**Kick-off: radio-controlled underwater camera drone**

A firm that rents out water toys at lakes, pools and a few beaches wants a small radio-controlled underwater camera drone that sends a live picture to a customer on the shore. Its customers have never driven one. They will hit walls, drop it on wet tiles and pull on anything that can be pulled. Staff open, check and charge every unit each evening.

We plan 3,000 a year at a unit cost of €120, tooling included, without handset, screen and charger. We are a small maker of moulded hobby boats. Our presses have no unscrewing drive, and assembly is bench work with hand tools.

What it must do:
- Work down to 3 m, sealed to IP68, in fresh water and, after adjustment, in the sea.
- Go ahead and astern, dive, turn on the spot, and make 0.5 m/s with all that it tows.
- Come up by itself if signal or drive power fails.
- Reach 50 m from the shore with the firm's 2.4 GHz six-channel handset and 5.8 GHz screen. Bathers must see where it is.
- Light dim water, on command from the shore.
- Run one hour, at a mean 14 W, on the firm's standard Ni-MH pack: 7.2 V, 3 Ah, 135 x 47 x 24 mm, 330 g, T-plug. The pack charges inside the unit from the firm's 0.7 A chargers with XT30 plugs.
- Fit a case cut-out of 300 x 190 x 130 mm and weigh under 1.4 kg with its pack.
- Open and shut by hand, and stand 3 N m from a strong one.
- Take 100 N on any large projection, 40 N on any guard, and 60 N on a snagged line, if it has one.
- Keep children's fingers off anything that spins.
- Let the firm's workshop renew a motor, a propeller or a line.

The designer's answer:

**What 3 m of water and a rental customer do to it**

1. Three metres of water press with 29 kPa. That is 134 N on a 76 mm closure and 50 N on a 46 mm window, so both should be pushed onto their seats. Handling is harsher: 100 N on a projection sizes the plastic.

**Getting a picture out of the water**

2. Signals at 2.4 and 5.8 GHz die within centimetres of water, so the aerial must be at the surface. A cable to the shore would need 50 m, and bathers would catch it. I use 3 m of 2.8 mm coaxial lead to a float with one dipole, which both radios share through a diplexer.

3. The float is a yellow foam duck that bathers can see, with a body of 116 x 76 mm. It displaces about 0.33 litre and weighs 79 g, which leaves 2.5 N. The estimated downward pull is 2.2 N at worst.

4. A snagged lead mustn't load its plug. A wire clip joins the lead's moulded grip to an eye on the hull, with slack from there to the plug. At 60 N the eye sees about 5 MPa beside its hole.

**Diving without a pump**

5. A ballast pump can fail with the boat heavy. A vertical thruster would fit (about 35 mm more length gives 291 of 300), but it adds a motor, a controller and a wire seal to a €120 boat. I use two side thrusters tilted 12 degrees nose-down, on a boat kept about 20 g buoyant. At 1 N each they push down with 2 x 1 x sin 12° = 0.4 N against 0.2 N of lift. Unequal thrust steers, and with no thrust the boat rises.

6. Three steel bars of 32 x 35 x 10 mm (264 g) lie low in the hull. Six 5 g weights under the pack set the trim. Sea water needs about 1.15 litres x 2.5% = 29 g more, and there is room for six more weights.

**Thrusters that are allowed to flood**

7. A dry pod needs a shaft seal, which sand wears. These pods flood, and the motors have sealed windings and stainless 683 bearings. The water cools them, and the price is a rinse after use.

8. The 28 mm propeller takes an estimated 3 mN m running and 5 from standstill. The motor is rated at 8, so it drives directly. The bearings also carry the thrust of 1 to 1.6 N. A flat on the 3 mm shaft drives the hub, and a lock nut holds it.

9. A ring with a ribbed cage surrounds each propeller, 3 mm clear of the blades. It hangs on a hook and is held by one screw, so customers can't take it off.

10. Each strut is moulded with its pod and ends in a 10.6 mm peg, cemented through the hull into an inner side frame. With 100 N on the pod's axis, 20.7 mm out, the hollow peg sees 2,070 N mm / 104 mm³ = 20 MPa, half of what ABS yields at. On the pod's outer edge it would be 36 MPa. A tongue behind the peg holds the tilt.

**A round hull that opens by hand**

11. The pack under a tray and the electronics above it must pass a 70 mm ring, so the hull is 80 mm across. It is ABS, which moulds cheaply and joins with solvent cement. Its wall runs from 3 to 1.9 mm because the long core needs draft. Water stresses it by only 0.6 MPa.

12. A flange with screws needs a tool. A moulded female thread needs an unscrewing core, which we can't drive. So an M72 x 2 thread is turned on two bonded ABS rings, and the tail comes off in six turns. One O-ring of 2 mm cord is squeezed by a fifth. Four fins give wet hands a grip.

**A tray that staff can't drop**

13. Everything electrical except nose, tower, motors and aerial rides on a 3 mm ABS tray in the side frames' channels. A spring latch locks it at home and again after 80 mm, where 37 mm of each edge is still guided. About 3 N on a tab frees it. The charge socket stands outside the hull's mouth as soon as the tail is off.

**Nose and tower**

14. The camera looks through a 2 mm polycarbonate window, set 1.9 mm behind the nose rim. Ten LEDs surround the lens. The receiver switches them.

15. A tower bonded over a collar carries the main switch, indicator and aerial jack. Switch and indicator are potted in epoxy, so water that creeps past them stops there. With 100 N sideways at its roof, the bond along one side sees about 1.3 MPa.

**Wires that move, wires that seal**

16. Ribbons between hull and tray roll in one loop as it slides; the nose's unfolds from its creases. The three wires of each motor pass snug holes into a cup in the strut, filled with 14 mm of epoxy. A loop in the pod's nose lets a new motor be spliced on.

**Making 3,000 a year**

- Shells, frames, guards and carrier: moulded ABS. The hull's mould has a long core and four slides; the pods part through their struts.
- Propellers: moulded glass-filled nylon. Window: moulded polycarbonate. Lamp and power boards: etched FR4.
- Thread ring and spigot: moulded plain, then turned.
- Tray, latch and pack stops: laser-cut from one ABS sheet, which saves three moulds.
- Float: foamed EVA. Ballast: sawn, zinc-plated bar.
- Bought: motors, controllers, radios, camera, pack, aerial lead, jack, switch and vent.

**Assembly and service**

1. Bond the window; screw in the camera head with its lamps.
2. Build the pods and pot their wires.
3. Bond ballast, side frames and thread ring, then the pods while the frames' cement is wet.
4. Pot and bond the tower. Plug the hull's mouth and leak-test through the vent's hole, then bond the vent, which lets gas from the cells out.
5. Load the tray, slide it in to the latch's first catch, plug it up and push it home.
6. Screw the spigot home, then cement the tail on it with its fins upright.
7. Screw the lead on and clip its grip to the eye; float the boat and set the trim weights.

A new motor needs three screws out for access, two for the motor itself, the propeller's nut, and a sealed splice. The lead unscrews and unclips, but its aerial is bonded in the float, so the two are renewed together.

**Check against the brief**

- Depth 3 m: missed on a straight run. I estimate 2.1 to 2.4 m, and 3 m only in a spiral. At full throttle the boat comes up. A tank must confirm this. As the lead slopes, it must be longer than 3 m; the tank has to give its length and show whether thrust and float still bear its drag. Hull and seals must then be tested as deep as it lets the boat go.
- IP68: to be tested; the leak test on each unit leaves out the tail's seal and the vent, so each finished boat needs a dip as well.
- Fresh and sea water: trim to be confirmed afloat.
- Ahead, astern and turning: to be tested afloat; both controllers are reversible.
- 0.5 m/s: to be tested. Boat, lead and float drag with an estimated 2 N; the thrusters give 2 to 3.2 N.
- Comes up by itself: met in open water, if it is trimmed for that water; with the sea's extra 30 g still on, it sinks in a lake. That stays open: each boat must be floated before hire, and will the firm's staff do it? The receiver's failsafe stops the motors, and buoyancy does the rest.
- Range of 50 m: to be tested with the longer lead, which weakens both signals. Visibility: to be tested; at the worst pull little but the duck's head and the aerial stays above water.
- Lamps from the shore: met, on channel 5. Whether ten LEDs light dim water well enough for the camera is to be tested.
- One hour: met by calculation, 21.6 Wh / 14 W = 1.5 h, so up to a third may be left in the pack when the cut-off opens.
- The firm's pack and charger: met; 3 Ah / 0.7 A is 4.3 h before losses.
- Case: met by the boat, 256 x 162 x 114 mm over guards and indicator; float and lead come off and need a place of their own. Can the firm's case give them one?
- Mass: met by sum as drawn, 1.13 kg for the boat, 30 g more for the sea and 79 g for the float, which leaves 160 g for the lead and the closer bars.
- Opening by hand: no tool is needed, but the torque that turns the greased O-ring and thread isn't known and must be measured. 3 N m on the thread: to be tested.
- 100 N: not shown. At the pod's edge the peg's 36 of about 40 MPa leaves little margin, and omits the sharp corner at its root and the twist from a push on the pod's end. It needs a rounded root and more section, then a new sum. The tower bond's 1.3 MPa must be set against the strength of cemented samples; runners and joints to be tested. 40 N on the guard: to be tested. 60 N on the line: the eye passes, at 5 of about 40 MPa; the whole path is to be tested. Drops on tiles and knocks on walls: not worked out; loaded boats must be dropped on pods, tower and nose, from a height that the firm has to name.
- Fingers: missed. The cage stops a hand, but its ribs leave gaps of up to 12 mm, which a child's finger can enter. The blades need closer bars behind them and also ahead, where only four spokes stand, until a child's test finger can't reach them; that costs thrust, so depth and 0.5 m/s must be tested with them and the longer lead together. The model that follows has neither these bars nor the longer lead, and both hold up its release.
- Renewals: met, though a new line brings a new float.
- €120: not costed; parts, labour and moulds must be summed before release. Two thrusters, flooded motors, turned threads and laser-cut sheet serve it.

Two more trade-offs: a tail fits only its own hull with its fins upright, and a flat pack takes the picture with it. Without a cut-off, a boat left on would drive its weakest cells into reverse, and they would give off hydrogen in a shut hull. With one cell empty, the other five still give about 5 x 1.25 = 6.25 V. So the power board needs a cut-off, next after the main switch, that drops every load, the idling controllers too, when the pack stays below 6.5 V for 5 s, and stays off until the main switch is worked. It isn't in the model yet, which has only the speed controllers' own, and the boat can't be released without it. Worn packs must be run down, at full throttle and idling, to confirm the 6.5 V.

design.py (build123d, millimetres) builds the pieces and their assembly, and ends with product, the parts list, where each made piece names the folder of its shop programs. Part 1 of 3:

FILE: design.py
"""RC underwater camera drone: a moulded ABS hull with a nose camera, a screw-on tail and two inclined thruster pods."""

import functools
import math

from build123d import *


# The hull's own frame has its origin in the middle of the nose, y aft along the axis, port on +x.
LENGTH = 256
AXIS_Z = 42  # hull axis above the floor
DRAFT = 0.5  # long cores and ribs
SHUT_OFF = 3  # where cavity and core shut on each other
BOND = 0.1  # cement line
BEND = 3.6  # a wire's bend radius, in diameters
BASE = (Align.CENTER, Align.CENTER, Align.MIN)
TOP = (Align.CENTER, Align.CENTER, Align.MAX)

# Main hull
HULL_R = 40
NOSE_L = 42
JOINT_Y = 168  # where the tail begins
BORE_R = 37  # at the end of the nose
MOUTH_LEAD = (0.7, 2)  # the O-ring's lead-in, radial and axial
RIM_R = 26
RIM_W = 1
NOSE_WALL = 2.5
SEAT_R = 23.3
SEAT_Y = 5.2
OPENING_R = 20.25
FOOT_Y, FOOT_L = 95, 84  # two runners
FOOT_SPLAY = 30
FOOT_ROOT_W = 5.8
FOOT_TAPER = 10
VENT_ANGLE = 45  # the boss on the port shoulder
VENT_Y = 120
VENT_BOSS_D = 4.6
VENT_TOP = 42.5
VENT_HOLE, VENT_SEAT_D, VENT_SEAT_L = 2.2, 3, 3  # a drilled step that the vent seats on; the hull is leak-tested through it first
DRILL_POINT = 118
RIB_T = 1.2  # ribs at their thin end
STOP_X = 29  # the tray's front stops
CRADLE_X = 10
KEY_L = 3  # the cradle ribs reach this far into the thread ring
COLLAR_TOP = 43
ROOF_HOLE_Y, ROOF_HOLE_D = 102, 18

# Window, lamps and camera
WINDOW_T = 2
WINDOW_STEP_R = 21.25
WINDOW_STEP = 1.3
GATE_FLAT = 0.4
LAMP_BOARD_Y = 12  # its back
LAMP_BOARD_D = 44
LAMP_BOARD_HOLE = 25
BOARD_T = 1.6
LAMP_CIRCLE = 33
LAMP_COUNT = 10
LAMP_START = 30
LAMP_LEGS = 2.54
LAMP_SCREW_R = 18.1
LAMP_SCREW_ANGLES = (120, 192, 336)
LAMP_SPARE_HOLE = 264
LAMP_LEAD_AT, LAMP_LEAD_D = (15.5, 3.2), 1
TAB_SIZE = (3.5, 1.6, 7)  # behind the carrier; the lamp leads are tied to it
LEAD_TIE_W, LEAD_TIE_T = 2.5, 1
SMALL_SCREW_D, SMALL_SCREW_L = 1.7, 6
SMALL_PILOT, SMALL_HOLE = 1.35, 1.9
CARRIER_Y = 19  # its back
CARRIER_T = 2
CARRIER_R = 31
CARRIER_FLAT = STOP_X - 0.5  # passes the tray's stops
CARRIER_SCREW_R = 28.5
CARRIER_SCREW_ANGLES = (90, 215, 325)  # uneven, so that it fits one way only
CARRIER_SCREW_D, CARRIER_SCREW_L = 2.2, 9.5
CARRIER_BOSS_D = 5.4
CARRIER_SLOT_R, CARRIER_SLOT_W = 10.2, 7.6
LENS_D = 14  # barrel of an M12 x 0.5 board lens
LENS_Y = 5.5
CAMERA_Y = 27  # front of its board
CAMERA_W = 24
CAMERA_SCREWS = ((-9.5, -9.5), (9.5, 9.5))
CAMERA_PLUG_AT, CAMERA_PLUG_L = (-8, 8), 4.4

# Tower
TOWER_Y = 96
TOWER_L = 72
TRANSOM_CUT = 3.5  # its back is flat, for the aerial's jack
TOWER_W = 32.5
TOWER_FOOT_Z = 36
TOWER_TOP = 68
TOWER_LEAN = 10
TOWER_EDGE_R = 4
TOWER_WALL = 2
SADDLE_R = HULL_R + BOND
INDICATOR_Y = 79
INDICATOR_PROUD = 3.5
INDICATOR_D, INDICATOR_H = 5, 8.6
SWITCH_Y = 100
SWITCH_SIZE = (8, 17, 7)
SWITCH_TRAVEL = 4
LEVER_W, LEVER_L = 2, 3
LEVER_TOP = 70
KNOB_SIZE = (4.2, 13, 2.8)  # behind the indicator
LUG_Y, LUG_L, LED_LEG_L = -3, 3, 4  # the switch's lugs and the indicator's legs
WELL_Y, WELL_SIZE = 92.5, (10.4, 37, 12.5)  # holds the resin round switch and indicator
TOWER_LEAD_D = 1.1

# Aerial: 3 m of coaxial lead from a sealed jack in the tower's back to the float
COAX_D, PIGTAIL_D = 2.8, 1.8  # outside the hull, and from the jack to the diplexer
JACK_Z = 50
SMA_D, SMA_PITCH, SMA_FLATS = 6.35, 0.706, 8  # SMA: 1/4-36 UNS
JACK_HOLE = 6.5
JACK_THREAD_L, JACK_NUT_H = 11.4, 2
JACK_FLATS, JACK_FLANGE_T, JACK_BODY_L = 9.5, 2.5, 9  # two ribs in the tower keep the flange from turning
GASKET_T, GASKET_GAP = 1, 0.8
PLUG_DEPTH, PLUG_NUT_L, PLUG_L = 4.7, 8, 20
# The lead's moulded-on grip is clipped to an eye on the main hull, and lies slack from there to the plug
EYE_Y, EYE_Z = 160, 43.5
EYE_R, EYE_T, EYE_HOLE, EYE_FOOT = 4, 2.4, 3, (9, 5)  # its foot reaches this far forward and aft
CLIP_L, CLIP_W, CLIP_WIRE = 30, 7, 1.2
GRIP_AT, GRIP_D, GRIP_L = (9, 5), 6, 20  # the sleeve's front, aft of the grip's own eye and above it
COIL_AT, COIL_R, COIL_TURNS = (-5, 296), 22.5, 19
# The float carries 2.5 N before it goes under; the boat and its lead pull it down with 1.6 N on a straight run and 2.2 N in a spiral
FLOAT_AT = (-7, 400)
FLOAT_L, FLOAT_D, FLOAT_AXIS_Z = 116, 76, 21  # its belly is flat
HEAD_D, HEAD_AT, NECK_BLEND = 42, (32, 0, 63), 6
KEEL_D, KEEL_BORE, KEEL_T, KEEL_Z = 50, 17, 3, 4  # an ISO 7093 M16 washer in the belly rights it
AERIAL_D, AERIAL_L, AERIAL_FOOT = 6, 90, 13  # the foot lies this far above the belly

# Tail joint: M72 x 2 thread and a 72 x 2 O-ring, both kept in silicone grease
# The spigot's shoulder stops on the thread ring. The tail is cemented on after that, fins upright, so it comes back to the same angle.
TAIL_GAP = 0.2  # keeps the tail's rim, and its cement, off the hull
TAIL_Y = JOINT_Y + TAIL_GAP
THREAD_D, THREAD_PITCH = 72, 2
THREAD_PLAY = 0.3  # on the diameter; each thread is cut half of it deeper
TAIL_TURNS = 6  # until it is off
RING_Y, RING_L = 145.5, 16
RING_BORE_R, RING_BLANK_R = 35.1, 34.6
RING_RELIEF_Y, RING_THREAD_Y = 1.5, 4.5  # from the ring's front
RING_RELIEF_R = 36.2
SPIGOT_Y = 149.5
SPIGOT_BORE_R = 32.5
SPIGOT_THREAD_L = 9
SPIGOT_RELIEF_R = 34.6
LAND_R = 37.75
LAND_Y, LAND_RAMP = RING_Y + RING_L - SPIGOT_Y, 0.4  # the shoulder, from the spigot's front; the ramp leads up to the lap
GROOVE_Y, GROOVE_W, GROOVE_D = 13.8, 2.7, 73
ORING_BORE, ORING_CORD = 72, 2
LAP_L = 7
LAP_R = 38

# Tail, rounded, with swept fins that lie inside the hull's circle
TAIL_FLANK_R, TAIL_TIP_R = 107, 16
TAIL_WALL = 2.4
FIN_R = 37
FIN_ROOT_Y, FIN_TIP_Y = 40, 55
FIN_ROOT_T, FIN_TIP_T = 3, 2

# Pods. Their own frame has its origin in the centre of the round nose, y aft along the shaft, the strut on -x.
# They flood, so the water cools the motors and no shaft needs a seal.
POD_X = 61
POD_TILT = 12
POD_R = 16.25
POD_L = 38  # to the cone
POD_BORE_R = 14.3  # at its mouth
STRUT_D = 13
STRUT_AT = 14  # along the pod
STRUT_Y = 94  # along the hull
STRUT_DROP = 6
PAD_X = 40.3  # the strut's seat on the hull
STRUT_SEAM = 0.2
PEG_D, PEG_L = 10.6, 9.8  # through the hull's wall and the side frame's socket
TONGUE_AT, TONGUE_SIZE = 15, (6, 2)  # on a web behind the strut; in its blind groove it holds the tilt within 0.7 degrees
TONGUE_X, TONGUE_SEAT_X = 39.6, 41.5  # its end, and the top of the hull's boss round the groove
STRUT_BORE, STRUT_BORE_L = 6, 15  # a cup for the potting
POTTING_L = 14
PHASE_D, PHASE_PITCH = 1.2, 2  # the motor's three wires, each snug in a hole in the cup's floor
POD_LAP_L = 6
CONE_L, CONE_WALL = 21, 2
CONE_TIP_R, CONE_HOLE_R = 6, 2
CONE_SCREW_R, CONE_SCREW_ANGLES = 14.35, (135, 315)  # from the top toward +x
SMALL_BOSS_D, LUG_T = 3.7, 2
WINDOW_R, WINDOW_W = 10.5, 4.2  # the water's way in, behind each of those screws
FLOOD_ANGLES, FLOOD_W, FLOOD_L = (20, 200), 4, 3  # notches through the cone's lap and rim: the pod's nose vents by the upper, and fills and drains by the lower
MOTOR_SCREW_ANGLES = (45, 225)
MOUNT_T, MOUNT_POCKET_W = 2, 4.6
SPOKE_R = 19
SPOKE_T, SCREW_SPOKE_T = 1.8, 3.4  # the bottom spoke takes the guard's screw
SPOKE_Y = 53.6  # the middle of their round leading edges
GUARD_R, GUARD_WALL = 19.7, 2.5
GUARD_Y, GUARD_L = 54.8, 10
GUARD_NOSE_R = 1.2
NECK_R, NECK_END = 17.05, 56.6  # the spokes fit inside the ring
HOOK_R, HOOK_Y = 18.6, 57.4  # on the top spoke
HOOK_PLAY, CATCH_PLAY = 0.35, 0.15
GUARD_SCREW_Y, GUARD_SCREW_R = 57.8, 18.4  # and the seat of its head
GUARD_SWING, GUARD_LIFT = 9, 1.4  # to take it off its hook
CAGE_L = 15
CAGE_RIBS = 8
CAGE_RIB_T = 1.3
CAGE_RIB_H = 2.6
MOTOR_Y = 41  # its face
MOTOR_D, MOTOR_L = 24, 24
MOTOR_PILOT_D, MOTOR_PILOT_L = 10, 1.5
MOTOR_HOLES = 16  # two M2 holes
MOTOR_THREAD_L, MOTOR_SCREW_L = 4, 5
MOTOR_RPM = 8000
SHAFT_D, SHAFT_FLAT = 3, 1.1  # the flat lies this far from the axis
BEARING_D, BEARING_W, BEARING_INNER_D = 7, 3, 4.3  # size 683
PROP_D = 28
PROP_PITCH = 14
PROP_BLADES = 3
PROP_Y = 61
HUB_D, HUB_L = 7, 7
BLADE_ROOT_T, BLADE_TIP_T = 2, 1.1  # along the shaft
PROP_CLOCK = {1: -40, -1: -92}  # port, starboard
NUT_D, NUT_FLATS, NUT_H = 2, 4, 2.2
SHAFT_END = 71

# Side frames: cemented inside the hull, each backs a strut and guides the tray
FRAME_Y, FRAME_END = NOSE_L, RING_Y - 0.2
FRAME_T = 2
FRAME_KEY_L = 4  # a rib of the hull reaches this far into the groove in its back
JAW_X, CHANNEL_X = 29.5, 33.3
FLARE, FLARE_L = 1.2, 2.5  # the channel's mouth
DOUBLER_L, DOUBLER_Z = 36, -20
SOCKET_D = 15.4

# Tray latch: a spring arm on the starboard frame, under the tray. Its square tooth stands in one slot at home and in another at the end of the travel;
# 3 N on its tab, outside the mouth, frees it. In between it presses on the tray with 5 N, and so brakes it
LATCH_X = 29.2  # its outer face
LATCH_FRONT, LATCH_ROOT, LATCH_END = 56, 73, 180
LATCH_TOP, LATCH_H = 4.5, 6.5
LATCH_PEG_YS, LATCH_PEG_Z, LATCH_PEG_H = (60, 70), 0.5, 3
TOOTH_Y, TOOTH_L, TOOTH_TOP = 133, 7, 7.5
TOOTH_LAND, TOOTH_RAMP = 1.5, 30  # the ramp lets the tray be pushed in
CHEEK_Z = 1  # a cheek on the frame stands behind the tooth and takes the tray's pull; the arm rests up against it
LATCH_TAB_Z, LATCH_TAB_SIZE = -4, (14, 5)
LATCH_PLAY, LATCH_SLOT = 0.3, (4, 9)
LATCH_SWING = 2.9  # degrees

# Tray and what it carries
TRAY_Z, TRAY_T = 5, 3
TRAY_HALF_W = 33
TRAY_FRONT, TRAY_END = 22, 208
TRAY_BAY = (19, 40)  # half width and end of the cut-out behind the camera
HORN_TIP, HORN_LEAD = (24.5, 31), 4
TRAY_PLAY, TRAY_END_PLAY = 0.2, 0.6
TRAY_SLOT_X, TRAY_SLOT, SHORT_SLOT_L = 25, (20, 4), 10
TRAY_TRAVEL = 80  # brings the plugs to the mouth, and leaves 37 mm of each edge in its channel
LEAD_SLOT_Y = 144
TIE_YS = (105, 172)
TIE_W, TIE_T = 3.6, 1.1
PACK_SIZE = (47, 135, 24)  # six sub-C cells
PACK_Y = 121.5  # the boat is trimmed 21 degrees nose-down, against the lead's pull on the tow eye
PACK_STOP_X, PACK_STOP_SIZE, PACK_STOP_TAB = 11.5, (12, 10), 7  # two at each end of the pack, in line with its cells
PAD_SIZE = (30, 2, 8)  # 3 mm foam, squeezed between the pack and its front stops
T_PLUG_AT = (28, 124, -4.5)  # where plug and socket meet; the socket is taped to the pack's side
T_PLUG_SIZE = (7.6, 13)
T_PLUG_L, T_SOCKET_L, T_PINS = 8, 14, 6.6
T_SLEEVE_D, T_SLEEVE_L = 4.4, 4  # shrunk over the plug's solder tags
T_GROOVE = (0.5, 1.5)  # along each side of the socket
POWER_Y = 112
POWER_SIZE = (54, 44)
POWER_HOLES, POWER_SCREW_HOLE = (46, 36), 2.2
STANDOFF_L = 5
M2_HOLE, M2_SCREW_L, TRAY_SCREW_L = 2.3, 4, 5
XH_PITCH, XH_HIGH = 2.5, 9.8  # JST XH header with its plug
XH_SIDE_HIGH, XH_SIDE_MOUTH, XH_SIDE_L = 6.1, 9.2, 12  # the side-entry header; from its pins to its mouth, and to the plug's back
PH_PITCH, PH_HIGH = 2, 8  # JST PH header with its plug
SOCKETS = {  # series, ways, and place on the power board. Only the two controllers' plugs are alike
    "tower": ("XH side", 6, -9.5, -12.5), "nose": ("XH side", 5, 10, -12.5),
    "starboard": ("XH", 2, -11, 17.5), "charge": ("XH", 4, 0, 17.5), "port": ("XH", 2, 11, 17.5),
    "video": ("PH", 3, -5.3, 9.5), "receiver": ("PH", 4, 6, 9.5),
}
PACK_LEADS_AT, PACK_LEADS_PITCH, LEAD_HOLE = (18, 10), 4.8, 1.5
PACK_LEAD_D = 2.1  # 18 AWG
LIGHT_SWITCH_AT, LIGHT_SWITCH_LUGS = (17, -3.6), 8.2
TAPE_SIZE = (9, 14, 1)
CONTROLLER_AT, CONTROLLER_SIZE = (17.7, 157.5), (13, 23, 6)
MOTOR_SOCKET_Y = CONTROLLER_AT[1] - CONTROLLER_SIZE[1] / 2 + XH_SIDE_MOUTH  # on each controller
VIDEO_AT, VIDEO_SIZE = (-16.3, 187), (18, 20, 5)
RECEIVER_AT, RECEIVER_SIZE = (0, 152.5), (22, 33, 12)
HEADER_Y, HEADER_SIZE = 4.5, (18, 8, 3)  # the channels' plugs, on its lid, from its front
DIPLEXER_AT, DIPLEXER_SIZE = (-1.5, 82), (10, 15, 4)
CHARGE_SIZE = (13, 16, 8)
CHARGE_AT = (14, TRAY_END + 1 - CHARGE_SIZE[1] / 2)  # its mouth stands past the tray's end

# Ballast: flat bar on two ribs, bedded in elastic glue
BALLAST_SIZE = (32, 35, 10)
BALLAST_COUNT = 3
BALLAST_Y, BALLAST_Z = 37, -33  # front lower edge
# Trim: 5 g weights that peel off, under the pack, which has room for twelve. In the tank their number sets the buoyancy and their places the pitch
WEIGHT_SIZE = (11.5, 19, 3.5)
WEIGHT_YS = (71, 91, 139)


def lean(length, angle=DRAFT):
    return length * math.tan(math.radians(angle))


def polar(r, angle):
    return r * math.cos(math.radians(angle)), r * math.sin(math.radians(angle))


def bore_r(y):
    """Radius of the hull's drafted bore."""
    return BORE_R + lean(y - NOSE_L)


def across(y):
    """A plane square to the hull's or the pod's axis, with x to port and y up; its normal points forward."""
    return Plane.XZ.offset(-y)


def radial(y, angle):
    """On the hull's axis, with z pointing outward at that angle from the top toward port."""
    return Pos(0, y, 0) * Rot(0, angle, 0)


def pod_axis(side):
    """A pod's frame in the hull's, upright. Side 1 is port."""
    return Pos(side * POD_X, STRUT_Y, -STRUT_DROP) * Rot(POD_TILT, 0, 0) * Pos(0, -STRUT_AT, 0)


def pod_place(side):
    """The same for the shell with its strut, which is turned over to starboard."""
    return pod_axis(side) * Rot(0, 90 - 90 * side, 0)


def strut_plane(x):
    """Square to the strut, in the pod's frame, this far from the hull's middle; x points aft and the normal toward the hull."""
    return Plane(origin=(x - POD_X, STRUT_AT, 0), x_dir=(0, 1, 0), z_dir=(-1, 0, 0))


def peg(play=0.0, length=PEG_L):
    """The strut's end, in the pod's frame."""
    with BuildPart() as part:
        with BuildSketch(strut_plane(PAD_X)):
            Circle(PEG_D / 2 + play)
        extrude(amount=length, taper=1)
    return part.part


def tongue_seat():
    """The hull's boss with the blind groove for the pod's tongue, in the pod's frame: the boss, and the groove."""
    length, thick = TONGUE_SIZE[0] + 4 * BOND, TONGUE_SIZE[1] + 2 * BOND
    with BuildPart() as boss:
        with BuildSketch(strut_plane(TONGUE_SEAT_X)):
            with Locations((TONGUE_AT, 0)):
                RectangleRounded(length + 3, thick + 3, 1.5)
        extrude(amount=3, taper=-1)
    with BuildPart() as groove:
        with Locations(strut_plane(TONGUE_SEAT_X).location * Pos(TONGUE_AT, 0)):
            Box(length, thick, TONGUE_SEAT_X - TONGUE_X + BOND, align=BASE)
    return boss.part, groove.part


def tow_eye():
    """A fin on the hull's back, over the thread ring, as moulded."""
    root = HULL_R - 0.5
    with BuildPart() as eye:
        with BuildSketch(Plane.YZ):
            with Locations((EYE_Y, EYE_Z)):
                Circle(EYE_R)
            Polygon((EYE_Y - EYE_FOOT[0], root), (EYE_Y + EYE_FOOT[1], root), (EYE_Y + polar(EYE_R, 15)[0], EYE_Z + polar(EYE_R, 15)[1]),
                    (EYE_Y + polar(EYE_R, 135)[0], EYE_Z + polar(EYE_R, 135)[1]), align=None)
        extrude(amount=EYE_T, both=True)
        with BuildSketch(Plane.XY.offset(EYE_Z + EYE_R)):
            with Locations((0, EYE_Y)):
                Rectangle(EYE_T, 3 * EYE_FOOT[0])
        extrude(amount=root - EYE_Z - EYE_R, taper=-1, mode=Mode.INTERSECT)
    return eye.part


def tower_plan(inset):
    """The tower's outline at its foot, inset: round in front, with a flat back."""
    with BuildSketch() as plan:
        with Locations((0, TOWER_Y)):
            SlotOverall(TOWER_L - 2 * inset, TOWER_W - 2 * inset, rotation=90)
        with Locations((0, TRANSOM_Y - inset)):
            Rectangle(TOWER_W, TOWER_W, align=(Align.CENTER, Align.MIN), mode=Mode.SUBTRACT)
    return plan.sketch


def tower_form(inset, top):
    """The tower's outside, or a body that lies inset inside it."""
    with BuildPart() as part:
        extrude(Plane.XY.offset(TOWER_FOOT_Z) * tower_plan(inset), amount=top - TOWER_FOOT_Z, taper=TOWER_LEAN)
    return part.part


TRANSOM_Y = TOWER_Y + TOWER_L / 2 - TRANSOM_CUT
TRANSOM_T = TOWER_WALL * math.cos(math.radians(TOWER_LEAN))
JACK_SEAT = Pos(0, TRANSOM_Y - lean(JACK_Z - TOWER_FOOT_Z, TOWER_LEAN), JACK_Z) * Rot(TOWER_LEAN - 90, 0, 0)  # z points out of the tower's back
JACK_FACE = JACK_SEAT * Pos(0, 0, -TRANSOM_T - GASKET_GAP)
PLUG_MOUTH = JACK_FACE * Pos(0, 0, JACK_THREAD_L - PLUG_DEPTH)
GRIP_EYE = Pos(0, EYE_Y + CLIP_L, EYE_Z)
TRAY_MID = TRAY_Z + TRAY_T / 2
CHANNEL_H = TRAY_T + 2 * TRAY_PLAY


@functools.cache
def hull_skin():
    """The hull's outside, solid: nose, feet, vent boss, strut seats, tow eye and the tower's collar."""
    with BuildPart() as collar:
        add(tower_form(TOWER_WALL + BOND, COLLAR_TOP))
        inset = TOWER_WALL + lean(COLLAR_TOP - TOWER_FOOT_Z, TOWER_LEAN) + RIB_T
        extrude(Plane.XY.offset(COLLAR_TOP) * tower_plan(inset), amount=TOWER_FOOT_Z - COLLAR_TOP, taper=1, mode=Mode.SUBTRACT)
    with BuildPart() as feet:
        for side in (1, -1):
            with BuildSketch(Plane(radial(FOOT_Y, 180 + side * FOOT_SPLAY)).offset(HULL_R - 0.5)):
                SlotOverall(FOOT_L, FOOT_ROOT_W, rotation=90)
            extrude(amount=10, taper=FOOT_TAPER)
        split(bisect_by=Plane.XY.offset(-AXIS_Z))
    boss, groove = tongue_seat()
    with BuildPart() as skin:
        with BuildSketch() as profile:
            with BuildLine():
                Polyline((RIM_R + RIM_W, 0), (RIM_R, 0), (SEAT_R, SEAT_Y - WINDOW_T), (SEAT_R - 0.04, SEAT_Y), (0, SEAT_Y),
                         (0, JOINT_Y), (HULL_R - 0.3, JOINT_Y), (HULL_R, JOINT_Y - 0.3), (HULL_R, NOSE_L))
                TangentArc((HULL_R, NOSE_L), (RIM_R + RIM_W, 0), tangent=(0, -1))
            make_face()
            fillet(profile.vertices().group_by(Axis.Y)[0], 0.7)
        revolve(axis=Axis.Y)
        add(collar.part)
        add(feet.part)
        add(tow_eye())
        with Locations(radial(VENT_Y, VENT_ANGLE) * Pos(0, 0, VENT_TOP)):
            Cylinder(VENT_BOSS_D / 2, 5, align=TOP)
        for side in (1, -1):
            with Locations(Pos(side * PAD_X, STRUT_Y, -STRUT_DROP) * Rot(0, side * 90, 0)):
                Cone(STRUT_D / 2 + 0.07, STRUT_D / 2, 4, align=TOP)
            add(pod_place(side) * boss)
            add([pod_place(side) * peg(BOND, 6), pod_place(side) * groove], mode=Mode.SUBTRACT)
        with Locations((0, ROOF_HOLE_Y, COLLAR_TOP)):
            Cone(ROOF_HOLE_D / 2 - 0.2, ROOF_HOLE_D / 2, 9, align=TOP, mode=Mode.SUBTRACT)
    return skin.part


@functools.cache
def hull_room():
    """The room inside the hull, less the tray's stops, the side frames' keys, the ballast's cradle and the carrier's bosses."""
    back, rim_y, lead_y = SEAT_Y + NOSE_WALL, SEAT_Y - 0.4, JOINT_Y - MOUTH_LEAD[1]
    with BuildPart() as room:
        with BuildSketch():
            with BuildLine():
                Polyline((RIM_R + 1.1, rim_y), (SEAT_R + 2.2, rim_y), (SEAT_R + 2, back), (OPENING_R + 0.1, back), (OPENING_R, SEAT_Y), (0, SEAT_Y),
                         (0, JOINT_Y), (bore_r(JOINT_Y) + MOUTH_LEAD[0], JOINT_Y), (bore_r(lead_y), lead_y), (BORE_R, NOSE_L))
                TangentArc((BORE_R, NOSE_L), (RIM_R + 1.1, rim_y), tangent=(-lean(1), -1))
            make_face()
        revolve(axis=Axis.Y)
        start = CARRIER_Y - 6
        front = Plane((0, start, 0), x_dir=(-1, 0, 0), z_dir=(0, 1, 0))
        for side in (1, -1):
            with BuildSketch(across(TRAY_FRONT - TRAY_PLAY)):
                with Locations((side * HULL_R, TRAY_MID)):
                    Rectangle(2 * (HULL_R - STOP_X), TRAY_T - 0.6)
            extrude(amount=TRAY_FRONT - start, taper=-1, mode=Mode.SUBTRACT)
            with BuildSketch(across(FRAME_Y + FRAME_KEY_L)):
                with Locations((side * HULL_R, TRAY_MID)):
                    Rectangle(2 * (HULL_R - CHANNEL_X - FRAME_T - 2 * BOND), CHANNEL_H - 2 * BOND)
            extrude(amount=FRAME_Y + FRAME_KEY_L - TRAY_FRONT, taper=-DRAFT, mode=Mode.SUBTRACT)
            with BuildSketch(front):
                with Locations((side * CRADLE_X, BALLAST_Z + lean(BALLAST_Y - start))):
                    Rectangle(RIB_T + 2 * lean(RING_Y + KEY_L - start), 10, align=(Align.CENTER, Align.MAX))
            extrude(amount=RING_Y + KEY_L - start, taper=DRAFT, mode=Mode.SUBTRACT)
        # Screw bosses, each tied to the wall by a web
        seat = across(CARRIER_Y - CARRIER_T)
        for angle in CARRIER_SCREW_ANGLES:
            with Locations(seat.location * Rot(0, 0, angle) * Pos(CARRIER_SCREW_R, 0, 0)):
                Cone(CARRIER_BOSS_D / 2, CARRIER_BOSS_D / 2 + 0.13, 13, align=BASE, mode=Mode.SUBTRACT)
            with BuildSketch(seat.offset(0.5)):
                with Locations(Rot(0, 0, angle) * Pos(CARRIER_SCREW_R + 4, 0)):
                    Rectangle(6, 1.6)
            extrude(amount=8, taper=-1, mode=Mode.SUBTRACT)
            with Locations(seat.location * Rot(0, 0, angle) * Pos(CARRIER_SCREW_R, 0, 0)):
                Cone(0.4 * CARRIER_SCREW_D + 0.04, 0.4 * CARRIER_SCREW_D - 0.04, CARRIER_SCREW_L - CARRIER_T + 0.8, align=BASE)
    return room.part


def make_main_hull():
    with BuildPart() as hull:
        add(hull_skin())
        add(hull_room(), mode=Mode.SUBTRACT)
        with Locations(radial(VENT_Y, VENT_ANGLE) * Pos(0, 0, VENT_TOP)):
            Hole(VENT_SEAT_D / 2, VENT_SEAT_L)
        with Locations(radial(VENT_Y, VENT_ANGLE) * Pos(0, 0, VENT_TOP - VENT_SEAT_L)):
            CounterSinkHole(VENT_HOLE / 2, VENT_SEAT_D / 2, 5, DRILL_POINT)
        with Locations(Pos(EYE_T, EYE_Y, EYE_Z) * Rot(0, 90, 0)):
            Hole(EYE_HOLE / 2, 2 * EYE_T)
    return hull.part


def make_window():
    rim = SEAT_R - BOND
    with BuildPart() as window:
        with BuildSketch(Plane.XZ):
            Polygon((0, WINDOW_STEP), (WINDOW_STEP_R - 1.7, WINDOW_STEP), (WINDOW_STEP_R - 1.4, 0), (rim - 0.3, 0), (rim - 0.03, 0.3), (rim, WINDOW_T),
                    (WINDOW_STEP_R, WINDOW_T), (WINDOW_STEP_R - 0.1, WINDOW_T + WINDOW_STEP), (0, WINDOW_T + WINDOW_STEP), align=None)
        revolve(axis=Axis.Z)
        fillet(window.faces().sort_by(Axis.Z)[-1].edges(), 0.6)
        split(bisect_by=Plane.YZ.offset(rim - GATE_FLAT), keep=Keep.BOTTOM)  # room for the gate's scar
    return window.part


def make_camera_carrier():
    """Z points forward; the back of the plate is at z = 0."""
    posts = [polar(LAMP_SCREW_R, a) for a in LAMP_SCREW_ANGLES]
    post_top, boss_l = CARRIER_Y - LAMP_BOARD_Y, CAMERA_Y - CARRIER_Y
    pilot_r = CARRIER_SCREW_R - CARRIER_BOSS_D / 2 - 0.1
    with BuildPart() as carrier:
        with BuildSketch():
            Circle(CARRIER_R)
            Rectangle(2 * CARRIER_FLAT, 2 * CARRIER_R + 1, mode=Mode.INTERSECT)
            Circle(LENS_D / 2 + 0.2, mode=Mode.SUBTRACT)
            with Locations([polar(CARRIER_SCREW_R, a) for a in CARRIER_SCREW_ANGLES]):
                Circle(CARRIER_SCREW_D / 2 + 0.2, mode=Mode.SUBTRACT)
            with Locations((CARRIER_SLOT_R + 4, 0)):  # the lamp leads pass here
                RectangleRounded(8, CARRIER_SLOT_W, 1, mode=Mode.SUBTRACT)
            with Locations((0, -CARRIER_SLOT_R - 2)):
                RectangleRounded(CARRIER_SLOT_W, 4, 1, mode=Mode.SUBTRACT)
        extrude(amount=CARRIER_T)
        # Pilot ring that centres the lens between the hull's bosses
        with BuildSketch(Plane.XZ):
            Polygon((pilot_r - 1.4, CARRIER_T), (pilot_r, CARRIER_T), (pilot_r - 0.03, CARRIER_T + 1.6), (pilot_r - 0.35, CARRIER_T + 2), (pilot_r - 1.3, CARRIER_T + 2), align=None)
        revolve(axis=Axis.Z)
        with Locations([(*p, CARRIER_T) for p in posts]):
            Cone(2, 1.9, post_top - CARRIER_T, align=BASE)
            Cone(SMALL_PILOT / 2 - 0.02, SMALL_PILOT / 2 + 0.03, post_top - CARRIER_T, align=BASE, mode=Mode.SUBTRACT)
        with Locations(*CAMERA_SCREWS):
            Cone(1.9, 2.05, boss_l, align=TOP)
            Cone(SMALL_PILOT / 2 + 0.04, SMALL_PILOT / 2 - 0.04, boss_l, align=TOP, mode=Mode.SUBTRACT)
        with BuildSketch():
            with Locations((LAMP_LEAD_AT[0], CARRIER_SLOT_W / 2)):
                Rectangle(*TAB_SIZE[:2], align=(Align.CENTER, Align.MIN))
        extrude(amount=-TAB_SIZE[2], taper=0.6)
    return carrier.part


def make_lead_tie():
    """Drawn tight round the carrier's tab and the lamp leads, in the carrier's frame."""
    low, high = LAMP_LEAD_AT[1] - LAMP_LEAD_D / 2, CARRIER_SLOT_W / 2 + TAB_SIZE[1]
    with BuildPart() as tie:
        with BuildSketch(Plane.XY.offset(-TAB_SIZE[2] / 2)):
            with Locations((LAMP_LEAD_AT[0], (low + high) / 2)):
                RectangleRounded(TAB_SIZE[0] + 2 * LEAD_TIE_T, high - low + 2 * LEAD_TIE_T, LEAD_TIE_T)
                Rectangle(TAB_SIZE[0], high - low, mode=Mode.SUBTRACT)
        extrude(amount=LEAD_TIE_W / 2, both=True)
        with Locations((LAMP_LEAD_AT[0] + TAB_SIZE[0] / 2 + 2.1, (low + high) / 2, -TAB_SIZE[2] / 2)):
            Box(3.2, 4, 4.4)
    return tie.part


def make_lamp_board():
    with BuildPart() as board:
        with BuildSketch():
            Circle(LAMP_BOARD_D / 2)
            Circle(LAMP_BOARD_HOLE / 2, mode=Mode.SUBTRACT)
            with Locations([polar(LAMP_SCREW_R, a) for a in (*LAMP_SCREW_ANGLES, LAMP_SPARE_HOLE)]):
                Circle(SMALL_HOLE / 2, mode=Mode.SUBTRACT)
            with PolarLocations(LAMP_CIRCLE / 2, LAMP_COUNT, LAMP_START), GridLocations(LAMP_LEGS, 0, 2, 1):
                Circle(0.45, mode=Mode.SUBTRACT)
        extrude(amount=BOARD_T)
    return board.part


def make_lamp():
    """5 mm straw-hat LED; the hollow is its phosphor cup."""
    with BuildPart() as lamp:
        with BuildSketch(Plane.XZ):
            with BuildLine():
                Polyline((0, 4.6), (0, 0), (2.8, 0), (2.8, 1), (2.4, 1), (2.4, 2.2))
                TangentArc((2.4, 2.2), (0, 4.6), tangent=(0, 1))
            make_face()
        revolve(axis=Axis.Z)
        with Locations((0, 0, 1.4)):
            Cone(0.7, 1.1, 0.8, align=BASE, mode=Mode.SUBTRACT)
        with GridLocations(LAMP_LEGS, 0, 2, 1):
            Box(0.5, 0.5, BOARD_T + 1, align=TOP)
    return lamp.part


def make_camera():
    """Board camera; z points forward from the front of its board."""
    front, holder = CAMERA_Y - LENS_Y, CAMERA_Y - CARRIER_Y - 0.4
    with BuildPart() as camera:
        with BuildSketch():
            RectangleRounded(CAMERA_W, CAMERA_W, 1.5)
            with Locations(*CAMERA_SCREWS):
                Circle(SMALL_HOLE / 2, mode=Mode.SUBTRACT)
        extrude(amount=-BOARD_T)
        with BuildSketch(Plane.XZ):
            with BuildLine():
                Polyline((0, front - 0.6), (0, 0), (8, 0), (8, holder), (6, holder), (6, holder + 1), (LENS_D / 2, holder + 1), (LENS_D / 2, front - 0.4),
                         (LENS_D / 2 - 0.4, front), (5.8, front), (5.6, front - 0.5), (4.4, front - 0.7), (4, front - 1.5))
                TangentArc((0, front - 0.6), (4, front - 1.5), tangent=(1, 0))
            make_face()
        revolve(axis=Axis.Z)
        with Locations((0, -2, -BOARD_T)):
            Box(9, 9, 1, align=TOP)
        with Locations((*CAMERA_PLUG_AT, -BOARD_T)):
            Box(7.5, 3.5, CAMERA_PLUG_L, align=TOP)
    return camera.part


INDICATOR_Z = TOWER_TOP + INDICATOR_PROUD - INDICATOR_H
NEST_H = 2.5


def tower_well(wall=0.0):
    """The well's inside or, with its wall, its outside."""
    width, length, deep = WELL_SIZE
    with BuildPart() as well:
        with BuildSketch(Plane.XY.offset(TOWER_TOP - TOWER_WALL - deep)):
            with Locations((0, WELL_Y)):
                RectangleRounded(width + 2 * wall, length + 2 * wall, 3 + wall)
        extrude(amount=deep, taper=-0.6 if wall else 0.6)
    return well.part


@functools.cache
def tower_room():
    """The room inside the tower, less the well, the switch's nest, the indicator's boss and the ribs beside the jack's flange."""
    ceiling = TOWER_TOP - TOWER_WALL
    width, length, _ = SWITCH_SIZE
    with BuildPart() as room:
        add(tower_form(TOWER_WALL, ceiling))
        fillet(room.faces().sort_by(Axis.Z)[-1].edges(), TOWER_EDGE_R - TOWER_WALL)
        add(tower_well(RIB_T), mode=Mode.SUBTRACT)
        add(tower_well())
        with BuildSketch(Plane.XY.offset(ceiling - NEST_H)):
            with Locations((0, SWITCH_Y + 1)):
                RectangleRounded(width + 3, length + 4.6, 2.5)
        extrude(amount=NEST_H, taper=-1, mode=Mode.SUBTRACT)
        with BuildSketch(Plane.XY.offset(ceiling)):
            with Locations((0, SWITCH_Y)):
                Rectangle(width + 0.2, length + 0.2)
        extrude(amount=-NEST_H, taper=-1)
        with Locations((0, INDICATOR_Y, INDICATOR_Z + 1)):
            Cone(3.9, 4, 3, align=BASE, mode=Mode.SUBTRACT)
        foot, front = COLLAR_TOP + 2, (JACK_FACE * Pos(0, 0, -JACK_FLANGE_T - 0.5)).position.Y
        with BuildSketch(Plane.XY.offset(foot)):
            with Locations((0, front)), GridLocations(JACK_FLATS + RIB_T + 4 * BOND, 0, 2, 1):
                Rectangle(RIB_T, TRANSOM_Y - front, align=(Align.CENTER, Align.MIN))
        extrude(amount=ceiling - foot, taper=-DRAFT, mode=Mode.SUBTRACT)
    return room.part


@functools.cache
def tower_skin():
    with BuildPart() as skin:
        add(tower_form(0, TOWER_TOP))
        fillet(skin.faces().sort_by(Axis.Z)[-1].edges(), TOWER_EDGE_R)
        with Locations((0, INDICATOR_Y, TOWER_TOP)):
            Cone(INDICATOR_D / 2 + 0.03, INDICATOR_D / 2 + 0.1, 6, align=TOP, mode=Mode.SUBTRACT)
        with Locations((0, SWITCH_Y, TOWER_TOP)):
            Box(LEVER_W + 0.6, LEVER_L + SWITCH_TRAVEL + 0.6, TOWER_WALL + 1, align=TOP, mode=Mode.SUBTRACT)
    return skin.part


def make_tower(drilled=True):
    with BuildPart() as tower:
        add(tower_skin())
        add(tower_room(), mode=Mode.SUBTRACT)
        with Locations(across(TOWER_Y).location):
            Cylinder(SADDLE_R, 2 * TOWER_L, mode=Mode.SUBTRACT)
        if drilled:
            with Locations(JACK_SEAT):
                Hole(JACK_HOLE / 2, 2 * TOWER_WALL)
    return tower.part


def make_indicator():
    with BuildPart() as led:
        Cylinder(2.9, 1, align=BASE)
        Cylinder(INDICATOR_D / 2, INDICATOR_H - INDICATOR_D / 2, align=BASE)
        with Locations((0, 0, INDICATOR_H - INDICATOR_D / 2)):
            Sphere(INDICATOR_D / 2, arc_size1=0, align=BASE)
        with GridLocations(LAMP_LEGS, 0, 2, 1):
            Box(0.5, 0.5, LED_LEG_L, align=TOP)
    return led.part


def make_main_switch():
    """Sealed two-pole slide switch; its face is at z = 0."""
    with BuildPart() as switch:
        Box(*SWITCH_SIZE, align=TOP)
        Box(LEVER_W + 0.1, LEVER_L + SWITCH_TRAVEL, 2, align=TOP, mode=Mode.SUBTRACT)
        with Locations((0, 0, -2)):
            Box(5.1, 8 + SWITCH_TRAVEL, 1.6, align=TOP, mode=Mode.SUBTRACT)
        with Locations((0, LUG_Y, -SWITCH_SIZE[2])), GridLocations(XH_PITCH, 0, 4, 1):
            Box(0.4, 2, LUG_L, align=TOP)
    return switch.part


def make_switch_slider():
    with BuildPart() as slider:
        with Locations((0, 0, -2.05)):
            Box(LEVER_W, LEVER_L, LEVER_TOP - TOWER_TOP + TOWER_WALL + 2.05, align=BASE)
            Box(5, 8, 1.5, align=TOP)
    return slider.part


def make_switch_knob():
    width, length, high = KNOB_SIZE
    with BuildPart() as knob:
        with BuildSketch():
            SlotOverall(length, width, rotation=90)
        extrude(amount=high, taper=2)
        fillet(knob.faces().sort_by(Axis.Z)[-1].edges(), 1)
        Box(LEVER_W + 2 * BOND, LEVER_L + 2 * BOND, LEVER_TOP - TOWER_TOP - 0.2, align=BASE, mode=Mode.SUBTRACT)
    return knob.part


def make_tower_potting():
    """Resin cast in the upturned tower: it backs the switch and the indicator, and shuts off any water that creeps past them."""
    ceiling = TOWER_TOP - TOWER_WALL
    with BuildPart() as potting:
        add(tower_well())
        add(tower_room(), mode=Mode.INTERSECT)
        with Locations((0, SWITCH_Y, ceiling)):
            Box(SWITCH_SIZE[0] + 0.6, SWITCH_SIZE[1] + 0.6, NEST_H, align=TOP, mode=Mode.SUBTRACT)
            Box(*SWITCH_SIZE, align=TOP, mode=Mode.SUBTRACT)
            add(make_main_switch(), mode=Mode.SUBTRACT)
        with Locations((0, INDICATOR_Y, INDICATOR_Z)):
            add(make_indicator(), mode=Mode.SUBTRACT)
        with Locations((0, SWITCH_Y + LUG_Y, ceiling - SWITCH_SIZE[2] - LUG_L)), GridLocations(XH_PITCH, 0, 4, 1):
            Cylinder(TOWER_LEAD_D / 2, WELL_SIZE[2], align=TOP, mode=Mode.SUBTRACT)
        with Locations((0, INDICATOR_Y, INDICATOR_Z - LED_LEG_L)), GridLocations(LAMP_LEGS, 0, 2, 1):
            Cylinder(TOWER_LEAD_D / 2, WELL_SIZE[2], align=TOP, mode=Mode.SUBTRACT)
    return potting.part


def make_vent():
    """A sleeve under a membrane that lets the cells' gas out and no water in; its top is at z = 0."""
    with BuildPart() as vent:
        Cylinder(VENT_SEAT_D / 2 - BOND, VENT_SEAT_L - 0.2, align=TOP)
        with Locations((0, 0, -0.3)):
            Cylinder(0.8, VENT_SEAT_L, align=TOP, mode=Mode.SUBTRACT)
    return vent.part


def make_aerial_jack():
    """SMA bulkhead jack, fitted from inside; the flange's face is at z = 0, and the pigtail leaves its ferrule."""
    with BuildPart() as jack:
        Cylinder(SMA_D / 2, JACK_THREAD_L, align=BASE)
        chamfer(jack.faces().sort_by(Axis.Z)[-1].edges(), 0.3)
        with BuildSketch():
            RegularPolygon(JACK_FLATS / 2, 6, major_radius=False, rotation=30)
        extrude(amount=-JACK_FLANGE_T)
        Cylinder(1.6, JACK_BODY_L, align=TOP)
        with Locations((0, 0, JACK_THREAD_L)):
            Hole(2.3, 1.9)
    return jack.part


def make_jack_gasket():
    """Drawn at its free thickness; the nut squeezes it by a fifth."""
    with BuildPart() as gasket:
        Cylinder(JACK_FLATS / 2, GASKET_T)
        Cylinder(SMA_D / 2, GASKET_T, mode=Mode.SUBTRACT)
    return gasket.part


def make_jack_nut():
    with BuildPart() as nut:
        with BuildSketch():
            RegularPolygon(SMA_FLATS / 2, 6, major_radius=False)
            Circle(SMA_D / 2, mode=Mode.SUBTRACT)
        extrude(amount=JACK_NUT_H)
    return nut.part


def make_aerial_plug():
    """SMA plug with its boot, crimped on the lead; its mouth is at z = 0."""
    with BuildPart() as plug:
        with BuildSketch():
            RegularPolygon(SMA_FLATS / 2, 6, major_radius=False)
        extrude(amount=PLUG_NUT_L)
        with Locations((0, 0, PLUG_NUT_L)):
            Cone(3, 2, PLUG_L - PLUG_NUT_L, align=BASE)
        Cylinder(SMA_D / 2, PLUG_DEPTH + 0.8, align=BASE, mode=Mode.SUBTRACT)
        with Locations((0, 0, PLUG_DEPTH + 0.8)):  # its nose seats in the jack
            Cylinder(2.25, 0.8 + 1.9, align=TOP)
    return plug.part


def make_tow_clip():
    """Wire snap, shut; it lies flat along y, with the middle of its front bow at the origin."""
    with BuildPart() as clip:
        for y, turn in ((CLIP_W / 2, 180), (CLIP_L - CLIP_W / 2, 0)):
            with Locations(Pos(0, y, 0) * Rot(0, 0, turn)):
                Torus(CLIP_W / 2, CLIP_WIRE / 2, major_angle=180, align=None)
        with Locations(across(CLIP_L / 2).location), GridLocations(CLIP_W, 0, 2, 1):
            Cylinder(CLIP_WIRE / 2, CLIP_L - CLIP_W)
    return clip.part


def make_tow_grip():
    """A sleeve moulded on to the lead's jacket, tapered against kinks; its eye is at the origin."""
    front, high = GRIP_AT
    with BuildPart() as grip:
        with BuildSketch(Plane.YZ):
            Circle(3)
            Polygon((0, -3), (front + GRIP_L / 2, high - COAX_D / 2 - 0.5), (front, high - COAX_D / 2 - 0.5), (0, 3), align=None)
            Circle(CLIP_WIRE, mode=Mode.SUBTRACT)
        extrude(amount=1.5, both=True)
        with Locations(Pos(0, front, high) * Rot(-90, 0, 0)):
            Cylinder(GRIP_D / 2, GRIP_L / 2, align=BASE)
            with Locations((0, 0, GRIP_L / 2)):
                Cone(GRIP_D / 2, COAX_D / 2 + 0.5, GRIP_L / 2, align=BASE)
            Cylinder(COAX_D / 2, GRIP_L, align=BASE, mode=Mode.SUBTRACT)
    return grip.part


@functools.cache
def float_skin():
    """The duck, standing on its belly with its beak toward +x."""
    with BuildPart() as duck:
        with BuildSketch(Plane.XZ):
            with Locations((0, FLOAT_AXIS_Z)):
                Ellipse(FLOAT_L / 2, FLOAT_D / 2)
                Rectangle(2 * FLOAT_L, FLOAT_D, align=(Align.CENTER, Align.MAX), mode=Mode.INTERSECT)
        revolve(axis=Axis((0, 0, FLOAT_AXIS_Z), (1, 0, 0)))
        with Locations(HEAD_AT):
            Sphere(HEAD_D / 2)
        fillet(duck.edges().filter_by(GeomType.BSPLINE), NECK_BLEND)
        for place, sizes in ((Pos(HEAD_AT) * Rot(0, 95, 0), (13, 4.5, 31)), (Pos(-0.2 * FLOAT_L, 0, FLOAT_AXIS_Z) * Rot(0, -50, 0), (26, 4.5, 52))):  # beak and tail
            with BuildPart(mode=Mode.PRIVATE) as point:
                Cone(*sizes, align=BASE)
                fillet(point.faces().sort_by(Axis.Z)[-1].edges(), 3)
            add(place * point.part)
        split(bisect_by=Plane.XY)
    return duck.part


def float_room():
    """The keel's recess, the aerial's bore, and a groove in which the lead lies when the float is set down."""
    with BuildPart() as room:
        Cone(KEEL_D / 2 + 0.4, KEEL_D / 2 + 0.2, KEEL_Z + KEEL_T, align=BASE)
        with Locations((0, 0, KEEL_Z + KEEL_T)):
            Cone(KEEL_BORE / 2, AERIAL_D / 2 + BOND, AERIAL_FOOT - KEEL_Z - KEEL_T, align=BASE)
        Cylinder(AERIAL_D / 2 + BOND, FLOAT_AXIS_Z + FLOAT_D / 2 + 2, align=BASE)
        with BuildSketch():
            Rectangle(FLOAT_L / 2, COAX_D + 2, align=(Align.MIN, Align.CENTER))
        extrude(amount=KEEL_Z, taper=2)
    return room.part


def make_float():
    with BuildPart() as duck:
        add(float_skin())
        add(float_room(), mode=Mode.SUBTRACT)
    return duck.part


def make_keel_washer():
    with BuildPart() as washer:
        Cylinder(KEEL_D / 2, KEEL_T, align=BASE)
        Cylinder(KEEL_BORE / 2, KEEL_T, align=BASE, mode=Mode.SUBTRACT)
    return washer.part


def make_aerial():
    """Sleeve dipole, moulded on to the lead at its foot, z = 0."""
    with BuildPart() as aerial:
        Cylinder(AERIAL_D / 2, AERIAL_L, align=BASE)
        fillet(aerial.faces().sort_by(Axis.Z)[-1].edges(), 2)
    return aerial.part


def make_thread_ring(blank=False):
    """The hull's female thread, or its moulded blank; its front is at y = 0."""
    outer = [(bore_r(RING_Y + RING_L) - BOND, RING_L), (bore_r(RING_Y + RING_L) - BOND - lean(RING_L, 0.65), 0.5), (bore_r(RING_Y) - 0.4, 0), (RING_BORE_R + 0.3, 0), (RING_BORE_R, RING_RELIEF_Y)]
    if blank:
        inner = [(RING_BLANK_R, RING_RELIEF_Y + 0.5), (RING_BLANK_R + lean(RING_L, 0.6), RING_L)]
    else:
        inner = [(RING_RELIEF_R, RING_RELIEF_Y), (RING_RELIEF_R, RING_THREAD_Y), (THREAD_D / 2, RING_THREAD_Y), (THREAD_D / 2, RING_L)]
    with BuildPart() as ring:
        with BuildSketch():
            Polygon(*outer, *inner, align=None)
        revolve(axis=Axis.Y)
        with BuildSketch(across(KEY_L + 0.1)):
            with Locations((CRADLE_X, -BORE_R), (-CRADLE_X, -BORE_R)):
                Rectangle(RIB_T + 0.25, 10)
        extrude(amount=KEY_L + 0.1, taper=-1, mode=Mode.SUBTRACT)
    return ring.part

def lining(inset):
    """A body that lies inset inside the hull's bore."""
    with BuildPart() as part:
        with Locations(across(JOINT_Y).location * Rot(0, 0, 90)):
            Cone(bore_r(JOINT_Y) - inset, bore_r(0) - inset, JOINT_Y, align=BASE)
    return part.part


def frame_pockets():
    """In the port side frame's back: the groove behind the channel, and the socket for the strut's peg."""
    with BuildPart() as pockets:
        with BuildSketch(Plane.YZ.offset(CHANNEL_X + FRAME_T)):
            with Locations((FRAME_Y - 1, TRAY_MID)):
                Rectangle(FRAME_END - FRAME_T - FRAME_Y + 1, CHANNEL_H, align=(Align.MIN, Align.CENTER))
        extrude(amount=HULL_R - CHANNEL_X, taper=-0.6)
        add(pod_place(1) * peg(BOND))
    return pockets.part


def tray_channel():
    """The tray's way in the port side frame, with a flared mouth."""
    outer = CHANNEL_X + 2 * FLARE
    with BuildPart() as channel:
        with BuildSketch(Plane.YZ.offset(outer)):
            half = [(FRAME_Y - 1, CHANNEL_H / 2 - 0.04), (FRAME_END - FLARE_L, CHANNEL_H / 2 - 0.04), (FRAME_END + FLARE_L / 2, CHANNEL_H / 2 + 1.5 * FLARE)]
            Polygon(*[(y, TRAY_MID - h) for y, h in half], *[(y, TRAY_MID + h) for y, h in half[::-1]], align=None)
        extrude(amount=LATCH_X - TRAY_T - 1 - outer, taper=-0.6)
        with BuildSketch():
            Polygon((0, FRAME_Y - 1), (CHANNEL_X, FRAME_Y - 1), (CHANNEL_X, FRAME_END - FLARE_L), (CHANNEL_X + 1.5 * FLARE, FRAME_END + FLARE_L / 2), (0, FRAME_END + FLARE_L / 2), align=None)
        extrude(amount=2 * TRAY_MID, mode=Mode.INTERSECT)
    return channel.part


def side_frame(latched):
    """As for port; latched, it has the latch's two pegs and its cheek."""
    socket_x = PAD_X - PEG_L
    with BuildPart() as frame:
        # A doubler spreads the strut's moment over the hull's wall
        with BuildSketch(Plane.YZ):
            with Locations((STRUT_Y, DOUBLER_Z)):
                RectangleRounded(DOUBLER_L, TRAY_MID - DOUBLER_Z, 4, align=(Align.CENTER, Align.MIN))
        extrude(amount=HULL_R)
        add(lining(BOND + FRAME_T), mode=Mode.SUBTRACT)
        with Locations(Pos(socket_x, STRUT_Y, -STRUT_DROP) * Rot(0, 90, 0)):
            Cone(SOCKET_D / 2 - 0.15, SOCKET_D / 2, PEG_L, align=BASE)
        with BuildSketch(Plane.YZ.offset(socket_x + 0.3)):
            with Locations((STRUT_Y, DOUBLER_Z + 1)):
                Rectangle(FRAME_T, TRAY_Z - DOUBLER_Z - 2, align=(Align.CENTER, Align.MIN))
        extrude(amount=PEG_L, taper=-0.6)
        # The tray's channel
        with BuildSketch(Plane.YZ.offset(JAW_X)):
            with Locations(((FRAME_Y + FRAME_END) / 2, TRAY_MID)):
                Rectangle(FRAME_END - FRAME_Y - 0.2, CHANNEL_H + 2 * FRAME_T)
        extrude(amount=HULL_R - JAW_X, taper=-0.6)
        if latched:
            inner, cheek_y, low = LATCH_X - TRAY_T, TOOTH_Y + TOOTH_L + LATCH_PLAY, LATCH_PEG_Z - LATCH_H / 2
            with BuildSketch(Plane.YZ.offset(LATCH_X)):
                with Locations([(y, low) for y in LATCH_PEG_YS]):
                    Rectangle(FRAME_T, LATCH_TOP - low, align=(Align.CENTER, Align.MIN))
            extrude(amount=HULL_R - LATCH_X, taper=-0.6)
            with BuildSketch(Plane.YZ.offset(LATCH_X)):
                with Locations([(y, LATCH_PEG_Z) for y in LATCH_PEG_YS]):
                    Rectangle(FRAME_T, LATCH_PEG_H)
            extrude(amount=0.2 - TRAY_T, taper=1)
            with BuildSketch(Plane.YZ.offset(inner)):
                with Locations((cheek_y, CHEEK_Z + 0.03)):
                    Rectangle(FRAME_END - 0.2 - cheek_y, TRAY_MID - CHEEK_Z, align=(Align.MIN, Align.MIN))
            extrude(amount=HULL_R - inner, taper=-0.6)
        add(lining(BOND), mode=Mode.INTERSECT)
        add([tray_channel(), frame_pockets()], mode=Mode.SUBTRACT)
    return frame.part


def make_port_side_frame():
    return side_frame(latched=False)


def make_starboard_side_frame():
    with BuildPart() as frame:
        add(mirror(side_frame(latched=True), Plane.YZ, mode=Mode.PRIVATE))
    return frame.part


def make_tray_latch():
    """Cut from the tray's sheet; x is the hull's y, and y its z."""
    low, heel, tab = LATCH_TOP - LATCH_H, TOOTH_Y + TOOTH_L, LATCH_END - LATCH_TAB_SIZE[0]
    foot, tab_low = 2 * LATCH_PEG_Z - LATCH_TOP, LATCH_TAB_Z - LATCH_TAB_SIZE[1]
    top = [(LATCH_FRONT, LATCH_TOP, 1), (TOOTH_Y, LATCH_TOP, 0.3), (TOOTH_Y, TOOTH_TOP, 0), (TOOTH_Y + TOOTH_LAND, TOOTH_TOP, 1),
           (heel, TOOTH_TOP - lean(TOOTH_L - TOOTH_LAND, TOOTH_RAMP), 0), (heel, CHEEK_Z, 0.3), (FRAME_END + 1, CHEEK_Z, 5), (tab, LATCH_TAB_Z, 5), (LATCH_END, LATCH_TAB_Z, 2)]
    bottom = [(LATCH_END, tab_low, 2), (tab - 2, tab_low, 10), (heel, CHEEK_Z - LATCH_H, 0), (TOOTH_Y - TOOTH_L, low, 10), (LATCH_ROOT + 6, low, 10), (LATCH_ROOT, foot, 3), (LATCH_FRONT, foot, 1)]
    with BuildPart() as latch:
        with BuildSketch() as plate:
            Polygon(*[c[:2] for c in (*top, *bottom)][::-1], align=None)
            for x, y, r in (*top, *bottom):
                if r:
                    fillet(plate.vertices().sort_by_distance((x, y, 0))[0], r)
            with Locations([(y, LATCH_PEG_Z) for y in LATCH_PEG_YS]):
                Rectangle(FRAME_T + 2 * BOND, LATCH_PEG_H + 2 * BOND, mode=Mode.SUBTRACT)
        extrude(amount=TRAY_T)
    return latch.part


def make_tail_spigot(stock=0.0):
    """The tail's male thread and the O-ring's groove; its front is at y = 0. With stock, its moulded blank."""
    rim = JOINT_Y - SPIGOT_Y
    end, crest, floor = rim + TAIL_GAP + LAP_L, THREAD_D / 2, GROOVE_D / 2
    inner = [(LAP_R - BOND, rim), (LAP_R - BOND - lean(LAP_L, 0.6), end - 0.4), (LAP_R - 0.45, end), (LAP_R - 3, end), (floor - 2, GROOVE_Y + 0.7),
             (SPIGOT_BORE_R, GROOVE_Y - 1.3), (SPIGOT_BORE_R + lean(GROOVE_Y, 0.6), 0)]
    if stock:
        outer = [(crest + stock, 0), (crest + stock + lean(LAND_Y, 0.6), LAND_Y - stock), (LAND_R + stock, LAND_Y - stock), (LAP_R + stock, rim)]
    else:
        outer = [(crest - 1.3, 0), (crest, 1.3), (crest, SPIGOT_THREAD_L), (SPIGOT_RELIEF_R, SPIGOT_THREAD_L), (SPIGOT_RELIEF_R, LAND_Y), (LAND_R - 0.4, LAND_Y),
                 (LAND_R, LAND_Y + 0.7), (LAND_R, GROOVE_Y), (floor, GROOVE_Y), (floor, GROOVE_Y + GROOVE_W), (LAND_R, GROOVE_Y + GROOVE_W), (LAND_R, rim - LAND_RAMP)]
    with BuildPart() as spigot:
        with BuildSketch():
            Polygon(*outer, *inner, align=None)
        revolve(axis=Axis.Y)
    return spigot.part


def make_o_ring():
    """Drawn stretched into its groove, which keeps it from being pinched."""
    with BuildPart() as ring:
        Torus((GROOVE_D + ORING_CORD) / 2, ORING_CORD / 2)
    return ring.part


def tail_curve(inset, y):
    """Start, joint and tip of the tail's two arcs, from y on, inset from the outside."""
    offset, reach = TAIL_FLANK_R - HULL_R, TAIL_FLANK_R - TAIL_TIP_R
    centre, tip = math.sqrt(reach ** 2 - offset ** 2), TAIL_TIP_R - inset
    return (math.sqrt((TAIL_FLANK_R - inset) ** 2 - y ** 2) - offset, y), (tip * offset / reach, centre + tip * centre / reach), (0, centre + tip)


@functools.cache
def tail_skin():
    """The tail's outside with its four like fins; its rim is at y = 0."""
    end = LENGTH - TAIL_Y
    start, joint, tip = tail_curve(0, 0.3)
    with BuildPart() as fins:
        with BuildSketch() as blade:
            half = [(FIN_R - 7, FIN_ROOT_Y), (FIN_R, FIN_TIP_Y), (FIN_R, end - 2), (FIN_ROOT_T, end)]
            Polygon(*half, *[(-x, y) for x, y in half[::-1]], align=None)
            fillet([v for v in blade.vertices() if abs(v.X) > FIN_R - 1], 5)
        extrude(amount=FIN_ROOT_T, both=True)
        with BuildSketch(across(end + 1)):
            half = [(1, -FIN_ROOT_T / 2), (HULL_R, -FIN_TIP_T / 2), (HULL_R, FIN_TIP_T / 2), (1, FIN_ROOT_T / 2)]
            Polygon(*half, *[(-x, z) for x, z in half[::-1]], align=None)
        extrude(amount=end, mode=Mode.INTERSECT)
    with BuildPart() as skin:
        with BuildSketch():
            with BuildLine():
                Polyline(tip, (0, 0), (HULL_R - 0.3, 0), start)
                RadiusArc(start, joint, -TAIL_FLANK_R)
                RadiusArc(joint, tip, -TAIL_TIP_R)
            make_face()
        revolve(axis=Axis.Y)
        with Locations(Rot(0, 0, 0), Rot(0, 90, 0)):
            add(fins.part)
    return skin.part


@functools.cache
def tail_room():
    start, joint, tip = tail_curve(TAIL_WALL, LAP_L)
    with BuildPart() as room:
        with BuildSketch():
            with BuildLine():
                Polyline(tip, (0, 0), (LAP_R + 0.03, 0), (LAP_R - lean(LAP_L), LAP_L), start)
                RadiusArc(start, joint, TAIL_WALL - TAIL_FLANK_R)
                RadiusArc(joint, tip, TAIL_WALL - TAIL_TIP_R)
            make_face()
        revolve(axis=Axis.Y)
    return room.part


def make_tail():
    with BuildPart() as tail:
        add(tail_skin())
        add(tail_room(), mode=Mode.SUBTRACT)
    return tail.part
